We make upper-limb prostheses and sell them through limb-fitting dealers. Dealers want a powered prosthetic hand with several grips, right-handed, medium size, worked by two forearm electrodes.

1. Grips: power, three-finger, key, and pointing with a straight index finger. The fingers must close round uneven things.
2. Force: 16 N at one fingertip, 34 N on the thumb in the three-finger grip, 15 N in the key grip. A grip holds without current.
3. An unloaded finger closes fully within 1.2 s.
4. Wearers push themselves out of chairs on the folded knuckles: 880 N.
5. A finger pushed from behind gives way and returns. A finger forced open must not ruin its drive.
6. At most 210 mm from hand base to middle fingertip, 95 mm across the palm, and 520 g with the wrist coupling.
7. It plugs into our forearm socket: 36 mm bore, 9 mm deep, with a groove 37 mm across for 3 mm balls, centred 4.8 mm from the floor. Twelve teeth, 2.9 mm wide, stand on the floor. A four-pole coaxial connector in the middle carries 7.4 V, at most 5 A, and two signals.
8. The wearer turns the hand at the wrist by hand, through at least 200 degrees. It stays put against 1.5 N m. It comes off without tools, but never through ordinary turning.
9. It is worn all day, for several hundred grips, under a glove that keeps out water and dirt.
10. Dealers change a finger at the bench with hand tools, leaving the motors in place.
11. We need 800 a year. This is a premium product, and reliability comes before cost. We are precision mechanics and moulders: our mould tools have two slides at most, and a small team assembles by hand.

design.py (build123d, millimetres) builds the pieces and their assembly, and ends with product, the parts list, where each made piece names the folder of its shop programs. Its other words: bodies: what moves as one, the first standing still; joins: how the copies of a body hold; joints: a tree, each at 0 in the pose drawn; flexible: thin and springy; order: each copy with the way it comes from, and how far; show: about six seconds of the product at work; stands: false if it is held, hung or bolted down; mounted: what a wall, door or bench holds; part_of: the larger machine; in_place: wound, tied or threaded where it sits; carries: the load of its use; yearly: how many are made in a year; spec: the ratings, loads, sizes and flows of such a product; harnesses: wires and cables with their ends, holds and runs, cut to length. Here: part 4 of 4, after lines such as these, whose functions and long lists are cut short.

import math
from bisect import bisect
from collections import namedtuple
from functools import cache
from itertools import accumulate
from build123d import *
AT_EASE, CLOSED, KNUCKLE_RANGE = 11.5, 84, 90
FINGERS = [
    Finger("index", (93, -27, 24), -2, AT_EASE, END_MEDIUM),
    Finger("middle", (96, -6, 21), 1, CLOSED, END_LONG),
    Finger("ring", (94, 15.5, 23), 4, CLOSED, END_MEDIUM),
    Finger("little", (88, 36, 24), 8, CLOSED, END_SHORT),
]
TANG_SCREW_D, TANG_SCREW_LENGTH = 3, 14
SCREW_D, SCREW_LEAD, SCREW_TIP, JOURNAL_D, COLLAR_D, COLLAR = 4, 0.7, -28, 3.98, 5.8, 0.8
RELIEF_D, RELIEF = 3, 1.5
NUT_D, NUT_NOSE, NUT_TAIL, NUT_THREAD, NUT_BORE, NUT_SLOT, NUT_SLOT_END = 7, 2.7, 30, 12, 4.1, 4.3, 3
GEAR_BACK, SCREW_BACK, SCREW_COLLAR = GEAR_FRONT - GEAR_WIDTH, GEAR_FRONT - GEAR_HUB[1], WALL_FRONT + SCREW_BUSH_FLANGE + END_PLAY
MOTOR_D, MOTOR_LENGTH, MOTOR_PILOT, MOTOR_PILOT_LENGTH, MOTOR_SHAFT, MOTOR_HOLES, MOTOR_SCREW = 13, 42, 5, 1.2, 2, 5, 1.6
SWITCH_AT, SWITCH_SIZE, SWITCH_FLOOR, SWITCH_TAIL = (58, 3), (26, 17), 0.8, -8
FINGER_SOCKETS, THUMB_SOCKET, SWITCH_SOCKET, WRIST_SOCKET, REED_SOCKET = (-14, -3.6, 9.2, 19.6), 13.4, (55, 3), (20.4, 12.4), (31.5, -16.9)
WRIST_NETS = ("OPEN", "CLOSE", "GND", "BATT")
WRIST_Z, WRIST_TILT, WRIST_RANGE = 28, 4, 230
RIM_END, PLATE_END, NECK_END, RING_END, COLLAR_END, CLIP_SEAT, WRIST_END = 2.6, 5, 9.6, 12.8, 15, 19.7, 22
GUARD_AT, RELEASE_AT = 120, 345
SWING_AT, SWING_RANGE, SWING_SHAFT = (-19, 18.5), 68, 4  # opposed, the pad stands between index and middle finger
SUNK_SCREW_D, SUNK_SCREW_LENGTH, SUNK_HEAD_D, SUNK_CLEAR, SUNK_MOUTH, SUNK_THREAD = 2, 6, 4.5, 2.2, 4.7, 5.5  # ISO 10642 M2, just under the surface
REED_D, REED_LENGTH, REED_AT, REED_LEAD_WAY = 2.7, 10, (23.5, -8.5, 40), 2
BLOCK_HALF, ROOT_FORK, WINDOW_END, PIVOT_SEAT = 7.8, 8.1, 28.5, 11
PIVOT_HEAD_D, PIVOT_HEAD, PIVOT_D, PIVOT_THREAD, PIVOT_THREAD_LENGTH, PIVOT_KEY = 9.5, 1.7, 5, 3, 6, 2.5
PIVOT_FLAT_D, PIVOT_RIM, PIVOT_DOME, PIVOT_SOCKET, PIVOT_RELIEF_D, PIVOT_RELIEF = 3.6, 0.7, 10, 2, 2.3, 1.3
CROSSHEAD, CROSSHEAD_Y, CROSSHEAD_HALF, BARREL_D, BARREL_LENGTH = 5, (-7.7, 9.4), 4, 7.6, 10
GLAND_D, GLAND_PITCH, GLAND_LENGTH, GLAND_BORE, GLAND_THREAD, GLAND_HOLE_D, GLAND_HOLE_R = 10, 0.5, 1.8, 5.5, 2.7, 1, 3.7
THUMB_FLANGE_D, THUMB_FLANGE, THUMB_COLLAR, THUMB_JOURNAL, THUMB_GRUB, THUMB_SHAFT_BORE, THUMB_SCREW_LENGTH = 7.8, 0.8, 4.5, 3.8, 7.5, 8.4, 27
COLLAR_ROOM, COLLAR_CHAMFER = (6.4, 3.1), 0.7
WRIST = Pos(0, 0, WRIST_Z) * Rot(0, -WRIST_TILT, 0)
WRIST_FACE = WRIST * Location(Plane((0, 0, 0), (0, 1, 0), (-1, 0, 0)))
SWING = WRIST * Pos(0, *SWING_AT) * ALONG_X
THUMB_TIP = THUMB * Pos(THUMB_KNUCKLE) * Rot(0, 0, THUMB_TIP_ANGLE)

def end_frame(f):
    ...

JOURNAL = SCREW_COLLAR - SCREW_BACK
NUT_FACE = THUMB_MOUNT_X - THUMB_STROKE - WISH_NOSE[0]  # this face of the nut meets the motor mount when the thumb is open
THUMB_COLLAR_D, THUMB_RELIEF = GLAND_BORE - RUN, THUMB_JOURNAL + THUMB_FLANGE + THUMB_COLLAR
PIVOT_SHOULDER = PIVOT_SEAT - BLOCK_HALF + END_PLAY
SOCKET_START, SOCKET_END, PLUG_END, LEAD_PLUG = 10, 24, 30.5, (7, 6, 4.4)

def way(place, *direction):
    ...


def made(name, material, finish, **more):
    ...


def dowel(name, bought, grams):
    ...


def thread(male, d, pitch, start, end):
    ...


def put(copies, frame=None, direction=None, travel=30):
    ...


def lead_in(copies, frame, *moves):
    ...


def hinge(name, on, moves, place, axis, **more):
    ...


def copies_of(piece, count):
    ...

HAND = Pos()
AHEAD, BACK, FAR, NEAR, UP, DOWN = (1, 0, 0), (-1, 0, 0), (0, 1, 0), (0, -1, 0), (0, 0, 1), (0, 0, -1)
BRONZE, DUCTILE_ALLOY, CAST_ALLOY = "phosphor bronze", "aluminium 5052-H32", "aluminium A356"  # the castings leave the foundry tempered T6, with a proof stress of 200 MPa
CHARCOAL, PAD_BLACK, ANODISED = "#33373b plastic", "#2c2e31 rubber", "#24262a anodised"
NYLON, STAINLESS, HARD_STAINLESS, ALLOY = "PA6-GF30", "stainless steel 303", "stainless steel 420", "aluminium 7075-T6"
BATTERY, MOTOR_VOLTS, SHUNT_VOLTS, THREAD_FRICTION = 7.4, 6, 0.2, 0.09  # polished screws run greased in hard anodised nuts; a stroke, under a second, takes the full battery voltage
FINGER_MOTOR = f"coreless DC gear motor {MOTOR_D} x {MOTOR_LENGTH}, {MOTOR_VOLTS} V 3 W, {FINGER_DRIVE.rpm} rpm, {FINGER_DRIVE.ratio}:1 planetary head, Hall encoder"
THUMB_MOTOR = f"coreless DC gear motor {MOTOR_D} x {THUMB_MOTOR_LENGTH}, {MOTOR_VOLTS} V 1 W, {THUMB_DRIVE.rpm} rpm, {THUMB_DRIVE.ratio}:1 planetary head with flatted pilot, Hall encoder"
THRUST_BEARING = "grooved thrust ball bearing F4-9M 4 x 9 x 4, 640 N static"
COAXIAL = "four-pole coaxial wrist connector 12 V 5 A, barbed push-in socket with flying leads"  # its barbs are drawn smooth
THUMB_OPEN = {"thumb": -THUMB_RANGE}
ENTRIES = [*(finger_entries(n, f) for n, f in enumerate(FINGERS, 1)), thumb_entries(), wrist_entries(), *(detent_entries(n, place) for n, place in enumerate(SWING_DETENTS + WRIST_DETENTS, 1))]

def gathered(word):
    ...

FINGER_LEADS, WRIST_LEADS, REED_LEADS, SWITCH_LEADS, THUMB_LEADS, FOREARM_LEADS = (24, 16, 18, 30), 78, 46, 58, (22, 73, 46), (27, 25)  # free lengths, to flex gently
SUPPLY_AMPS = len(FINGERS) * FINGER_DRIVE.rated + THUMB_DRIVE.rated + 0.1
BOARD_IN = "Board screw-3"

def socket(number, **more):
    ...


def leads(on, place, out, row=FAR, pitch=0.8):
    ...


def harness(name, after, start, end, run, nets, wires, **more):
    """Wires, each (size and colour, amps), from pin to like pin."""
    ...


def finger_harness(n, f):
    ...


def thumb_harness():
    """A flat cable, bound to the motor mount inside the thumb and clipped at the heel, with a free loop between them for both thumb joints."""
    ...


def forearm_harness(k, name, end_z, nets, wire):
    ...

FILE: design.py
HARNESSES = [
    *(finger_harness(n, f) for n, f in enumerate(FINGERS, 1)), thumb_harness(),
    # The wrist leads reach out of the open back: they get their housing there, and are plugged in before the board goes down
    harness("Wrist leads", "Coaxial socket-1", leads("Coaxial socket-1", WRIST_FACE * Pos(0, 0, SOCKET_START), DOWN, AHEAD, 1.6), socket(6, out=list(BACK), fitted_in_place=True, amps=5, mm2=0.5),
            [WRIST_LEADS, [4, 0, WRIST_Z], [11, 2, 30], [13, 6, 41], [19, 12, 38], [16, 13, 25], [9, WRIST_SOCKET[1], 18]], WRIST_NETS, [("AWG26 PTFE white", 0.01), ("AWG26 PTFE grey", 0.01), ("AWG22 PTFE black", SUPPLY_AMPS), ("AWG22 PTFE red", SUPPLY_AMPS)]),
    harness("Reed switch leads", BOARD_IN, leads("Reed switch-1", Pos(REED_AT), DOWN), socket(7, keyed="each switch's leads reach only its own socket"), [REED_LEADS, [22, -9, 22], [19, -13, 14], [18.5, REED_SOCKET[1], 11]], ["REED", "GND"], [("AWG30 PTFE black", 0.01)] * 2),
    harness("Programme switch leads", BOARD_IN, leads("Membrane switch-1", Pos(SWITCH_AT[0] + SWITCH_TAIL, SWITCH_AT[1], 3.5), BACK), socket(8),
            [SWITCH_LEADS, [40, -4, 4.5], [30, 2, 5], [38, 9, 5.5]], ["SWITCH", "GND"], [("AWG30 PTFE grey", 0.01)] * 2),
    forearm_harness(0, "Signal", 14, WRIST_NETS[:2], ("AWG24 PTFE grey", 0.01)), forearm_harness(1, "Battery", 15, WRIST_NETS[2:], ("AWG22 PTFE blue", SUPPLY_AMPS)),
]


def grip(index, middle, ring, little, **thumb):
    return {f.name: angle - f.flexed for f, angle in zip(FINGERS, (index, middle, ring, little))} | thumb


product = {
    "name": "Five-motor multi-grip prosthetic hand",
    "yearly": 800,
    "pieces": {
        **made("Chassis", CAST_ALLOY, "aluminium"),
        **made("Palm shell", "PC-ABS", CHARCOAL), **made("Back cover", "PC-ABS", CHARCOAL),
        **made("Control board", "FR4", "green"),
        **made("Knuckle mount", ALLOY, ANODISED), **made("First segment", NYLON, CHARCOAL),
        **made("Short end", NYLON, CHARCOAL), **made("Short end cap", NYLON, CHARCOAL),
        **made("Medium end", NYLON, CHARCOAL), **made("Medium end cap", NYLON, CHARCOAL),
        **made("Long end", NYLON, CHARCOAL), **made("Long end cap", NYLON, CHARCOAL),
        **made("Finger pad", "silicone", PAD_BLACK), **made("Coupling rod", NYLON, CHARCOAL), **made("Fuse link", "brass CC754S", "brass"),
        **made("Return spring", "spring steel", "blackened steel"), **made("Tappet", "brass C360", "brass"),
        **made("Axle", HARD_STAINLESS, "stainless steel"), **made("Link pin", "PEEK", "#c8c0b0 plastic"), **made("Guide bush", BRONZE, "bronze"), **made("Screw bush", BRONZE, "bronze"),
        **made("Finger nut", ALLOY, "aluminium", threads=[thread(False, SCREW_D, SCREW_LEAD, (0, 0, -NUT_TAIL), (0, 0, NUT_THREAD - NUT_TAIL))]),
        **made("Lead screw", HARD_STAINLESS, "stainless steel", threads=[thread(True, SCREW_D, SCREW_LEAD, (0, 0, JOURNAL + COLLAR + RELIEF), (0, 0, SCREW_TIP - SCREW_BACK))]),
        **made("Screw wheel", "brass C360", "brass"), **made("Motor pinion", STAINLESS, "stainless steel"),
        **made("Thumb bracket", CAST_ALLOY, "aluminium", threads=[thread(False, PIVOT_THREAD, 0.5, (0, 0, side * BLOCK_HALF), (0, 0, 0)) for side in (1, -1)]),
        **made("Thumb pivot", HARD_STAINLESS, "stainless steel", threads=[thread(True, PIVOT_THREAD, 0.5, (0, 0, -PIVOT_SHOULDER - PIVOT_RELIEF), (0, 0, -PIVOT_SHOULDER - PIVOT_THREAD_LENGTH))]),
        **made("Wishbone", "brass CC754S", "brass"), **made("Thumb tip link", "brass C260", "brass"),
        **made("Thumb housing upper", NYLON, CHARCOAL), **made("Thumb housing lower", NYLON, CHARCOAL),
        **made("Thumb tip", NYLON, CHARCOAL), **made("Thumb tip cap", NYLON, CHARCOAL), **made("Thumb pad", "silicone", PAD_BLACK),
        **made("Thumb nut", ALLOY, "aluminium", threads=[thread(False, SCREW_D, SCREW_LEAD, (0, 0, NUT_FACE - COLLAR_ROOM[1]), (0, 0, -CROSSHEAD / 2 - BARREL_LENGTH))]),
        **made("Thumb lead screw", HARD_STAINLESS, "stainless steel", threads=[thread(True, SCREW_D, SCREW_LEAD, (0, 0, THUMB_RELIEF + RELIEF), (0, 0, THUMB_SCREW_LENGTH))]),
        **made("Thumb motor mount", ALLOY, ANODISED, threads=[thread(False, GLAND_D, GLAND_PITCH, (0, 0, 0), (0, 0, GLAND_THREAD))]),
        **made("Thumb gland", BRONZE, "bronze", threads=[thread(True, GLAND_D, GLAND_PITCH, (0, 0, 0), (0, 0, GLAND_LENGTH))]),
        **made("Detent plate", HARD_STAINLESS, "stainless steel"), **made("Spring cover", BRONZE, "bronze"),
        **made("Wrist plate", ALLOY, "aluminium"), **made("Index ring", HARD_STAINLESS, "blackened steel"), **made("Detent spring", "spring steel", "blackened steel"), **made("Lead bush", "acetal (POM)", "black plastic"),
        **made("Coupling body", ALLOY, "aluminium"), **made("Ball cage", DUCTILE_ALLOY, ANODISED, set=True),
        **made("Lock ring", HARD_STAINLESS, "stainless steel"), **made("Stop dog", HARD_STAINLESS, "stainless steel"), **made("Lock spring", "spring steel", "blackened steel"),
        "Finger motor": {"bought": FINGER_MOTOR, "finish": "nickel", "material": "steel", "grams": 25,
                         "threads": [thread(False, MOTOR_SCREW, 0.35, (x, 0, 0), (x, 0, 3)) for x in (-MOTOR_HOLES, MOTOR_HOLES)]},
        "Finger motor shaft": {"bought": FINGER_MOTOR, "finish": "steel", "material": "steel", "grams": 0.35},
        "Thumb motor": {"bought": THUMB_MOTOR, "finish": "blackened steel", "material": "steel", "grams": 21},
        "Thumb motor shaft": {"bought": THUMB_MOTOR, "finish": "steel", "material": "steel", "grams": 0.35},
        "Thrust bearing": {"bought": THRUST_BEARING, "finish": "steel", "material": "steel", "grams": 0.7},
        "Thrust bearing inner": {"bought": THRUST_BEARING, "finish": "steel", "material": "steel", "grams": 0.45},
        "Coaxial socket": {"bought": COAXIAL, "finish": "#8c2a24 plastic", "material": "plastic", "grams": 5},
        "Coaxial plug": {"bought": COAXIAL, "finish": "black plastic", "material": "plastic", "grams": 4},
        "Signal plug": {"bought": "keyed two-pole electrode lead plug", "finish": "#e8dca6 plastic", "material": "plastic", "grams": 0.4},
        "Battery plug": {"bought": "keyed two-pole battery lead plug 5 A", "finish": "black plastic", "material": "plastic", "grams": 0.4},
        "Membrane switch": {"bought": "self-adhesive membrane switch 26 x 17, 24 V 50 mA", "finish": "black plastic", "material": "PET", "grams": 0.5},
        "Reed switch": {"bought": "encapsulated reed switch 2.7 x 10, 10 to 15 AT, 30 V 0.2 A", "finish": "black plastic", "material": "plastic", "grams": 0.3},
        "Cable sleeve": {"bought": "self-adhesive glass-cloth tape 3 x 0.18", "finish": "black plastic", "material": "plastic", "grams": 0.04},
        "Cable clip": {"bought": "self-adhesive clip for 7 mm flat cable", "finish": "black plastic", "material": "nylon", "grams": 0.1},
        "Wrist band": {"bought": "rubber band 60 x 3", "finish": "#dcc62c rubber", "material": "rubber", "grams": 0.45, "flexible": True},
        "Finger band": {"bought": "rubber band 15 x 3", "finish": "#5596c0 rubber", "material": "rubber", "grams": 0.1, "flexible": True},
        "Joint band": {"bought": "rubber band 30 x 3", "finish": "#5596c0 rubber", "material": "rubber", "grams": 0.2, "flexible": True},
        "Finger wrap": {"bought": "self-adhesive rubber tape, 11 wide", "finish": "black rubber", "material": "rubber", "grams": 0.5, "flexible": True},
        "Circlip": {"bought": "circlip DIN 471 19 x 1.2", "finish": "blackened steel", "material": "spring steel", "grams": 1.2},
        "Tail screw": {"bought": f"ISO10642 M{SUNK_SCREW_D}x{SUNK_SCREW_LENGTH}", "finish": "stainless steel"}, "Magnet": {"bought": "MAGNET 3x3"}, "Coupling ball": {"bought": "BALL 3"}, "Detent ball": {"bought": "BALL 4"},
        **dowel("Swing shaft", "hardened dowel pin ISO 8734 4 x 18", 1.75), **dowel("Swing stop", "hardened dowel pin ISO 8734 2.5 x 18", 0.68),
        **dowel("Cage dowel", "hardened dowel pin ISO 8734 2 x 6", 0.14), **dowel("Drive pin", "hardened dowel pin ISO 8734 2.5 x 14", 0.53),
        **dowel("Short pin", "hardened dowel pin ISO 8734 2 x 8", 0.19), **dowel("Stop pin", "hardened dowel pin ISO 8734 2 x 8", 0.19),
        **dowel("Middle pin", "hardened knurled pin 3 x 14", 0.76), **dowel("Tip pin", "hardened knurled pin 2 x 10", 0.24),
        "Screw shim": {"bought": "shim ring DIN 988 4 x 8 x 0.3, picked from 0.1 to 0.5", "finish": "steel", "material": "steel", "grams": 0.09},
        "Ring pin": {"bought": "roll pin ISO 8752 1.5 x 4, stainless", "finish": "stainless steel", "material": HARD_STAINLESS, "grams": 0.04},
        "Cross pin": {"bought": "roll pin ISO 8752 1.5 x 6", "finish": "steel", "material": "steel", "grams": 0.05},
        "Release pin": {"bought": "roll pin ISO 8752 2 x 8", "finish": "steel", "material": "steel", "grams": 0.12},
        "Axle screw": {"bought": "ISO7380 M2.5x5", "finish": "stainless steel"}, "Mount screw": {"bought": f"ISO7380 M{TANG_SCREW_D}x{TANG_SCREW_LENGTH}"}, "Wrist screw": {"bought": "ISO4762 M3x10"},
        "Motor screw": {"bought": "ISO4762 M1.6x6"}, "Board screw": {"bought": "ISO4762 M2x5"}, "Cover screw": {"bought": "ISO4762 M2x5"}, "Grub screw": {"bought": "ISO4026 M1.6x2"},
        "Seam screw": {"bought": "TAPPING 1.4x6.5"}, "Shell screw": {"bought": "TAPPING 2.2x16"},
    },
    "bodies": {"coupling": gathered("on coupling"),
               "palm": ["Chassis-1", "Palm shell-1", "Back cover-1", "Control board-1", "Membrane switch-1", "Cable clip-1", "Wrist band-1",
                        *copies_of("Shell screw", 3), *copies_of("Board screw", 3), *copies_of("Cover screw", 3), *gathered("on palm")],
               **{name: copies for entries in ENTRIES for name, copies in entries.get("bodies", {}).items()}},
    "joins": [*gathered("joins"), ["Membrane switch-1", "Back cover-1", "glue"], ["Cable clip-1", "Palm shell-1", "glue"], ["Finger wrap-1", "Medium end-2", "glue"]],
    "joints": [hinge("wrist", "coupling", "palm", WRIST_FACE * Pos(0, 0, COLLAR_END), UP, range=[-WRIST_RANGE / 2, RELEASE_AT], holds_by=["Detent ball-3", "Index ring-1"]), *gathered("joints")],
    **{word: gathered(word) for word in ("followers", "springs", "stops", "loops", "couples", "drives", "tools")},
    "harnesses": HARNESSES,
    "order": [{"group": "palm", "steps": [
                  put("Chassis-1"), *gathered("drive steps"), put("Reed switch-1", HAND, UP), lead_in("Detent plate-1", SWING, (0, 0, 4), (0, 30, 0)),
                  put("Palm shell-1", HAND, UP, 45), put(copies_of("Shell screw", 3), HAND, DOWN), lead_in("Cable clip-1", HAND, (0, -2, 0), (0, 0, 30)), *gathered("finger steps")]},
              *gathered("steps"),
              put("Control board-1", HAND, DOWN), put(copies_of("Board screw", 3), HAND, DOWN),
              {"group": "cover", "steps": [put("Back cover-1"), put("Membrane switch-1", HAND, DOWN)]},
              lead_in("@cover", WRIST, (0, 0, -45)), put(copies_of("Cover screw", 3), HAND, DOWN),
              put("Wrist band-1", WRIST, BACK, 70), put("Finger band-1", end_frame(FINGERS[2]), (1, 0, 0.3), 20),
              *({**put(name), "in_place": "wound"} for name in ("Joint band-1", "Finger wrap-1"))],
    "show": [{"move": THUMB_OPEN, "seconds": 0.8},
             {"move": grip(0, 0, 0, 0), "seconds": 0.9},
             {"move": {"thumb swing": SWING_RANGE, "wrist": 90}, "seconds": 0.7},
             {"move": grip(42.2, 45, CLOSED, CLOSED, thumb=-14.5), "seconds": 0.9},  # tripod grip
             {"move": grip(0, 0, 0, 0, **THUMB_OPEN), "seconds": 0.9},
             {"move": {"thumb swing": 0, "wrist": 0}, "seconds": 0.7},
             {"move": grip(0, CLOSED, CLOSED, CLOSED), "seconds": 0.9},  # it points and presses buttons with the index straight, on its stop
             {"move": {"thumb": 0}, "seconds": 0.8},
             {"move": {"index": 0}, "seconds": 0.3}],
    "carries": [{"on": copies_of("Axle", 4), "newtons": 880, "way": list(BACK)}],  # the wearer pushes up on the knuckles
    "stands": False,
    "mounted": ["Ball cage-1", "Coaxial plug-1"],  # the forearm socket holds both
    "part_of": "prosthetic forearm",
    "spec": {"grams": 520, "volts": BATTERY,
             # In the tripod grip two fingers press 34 N on the thumb, whose locked screw bears it; its own motor gives the key grip, 15 N
             "loads": [{"on": "Finger pad-1", "newtons": 16, "way": way(end_frame(FINGERS[0]), *DOWN)}, {"on": "Thumb pad-1", "newtons": 34, "way": way(THUMB_TIP, *NEAR)}]},
}
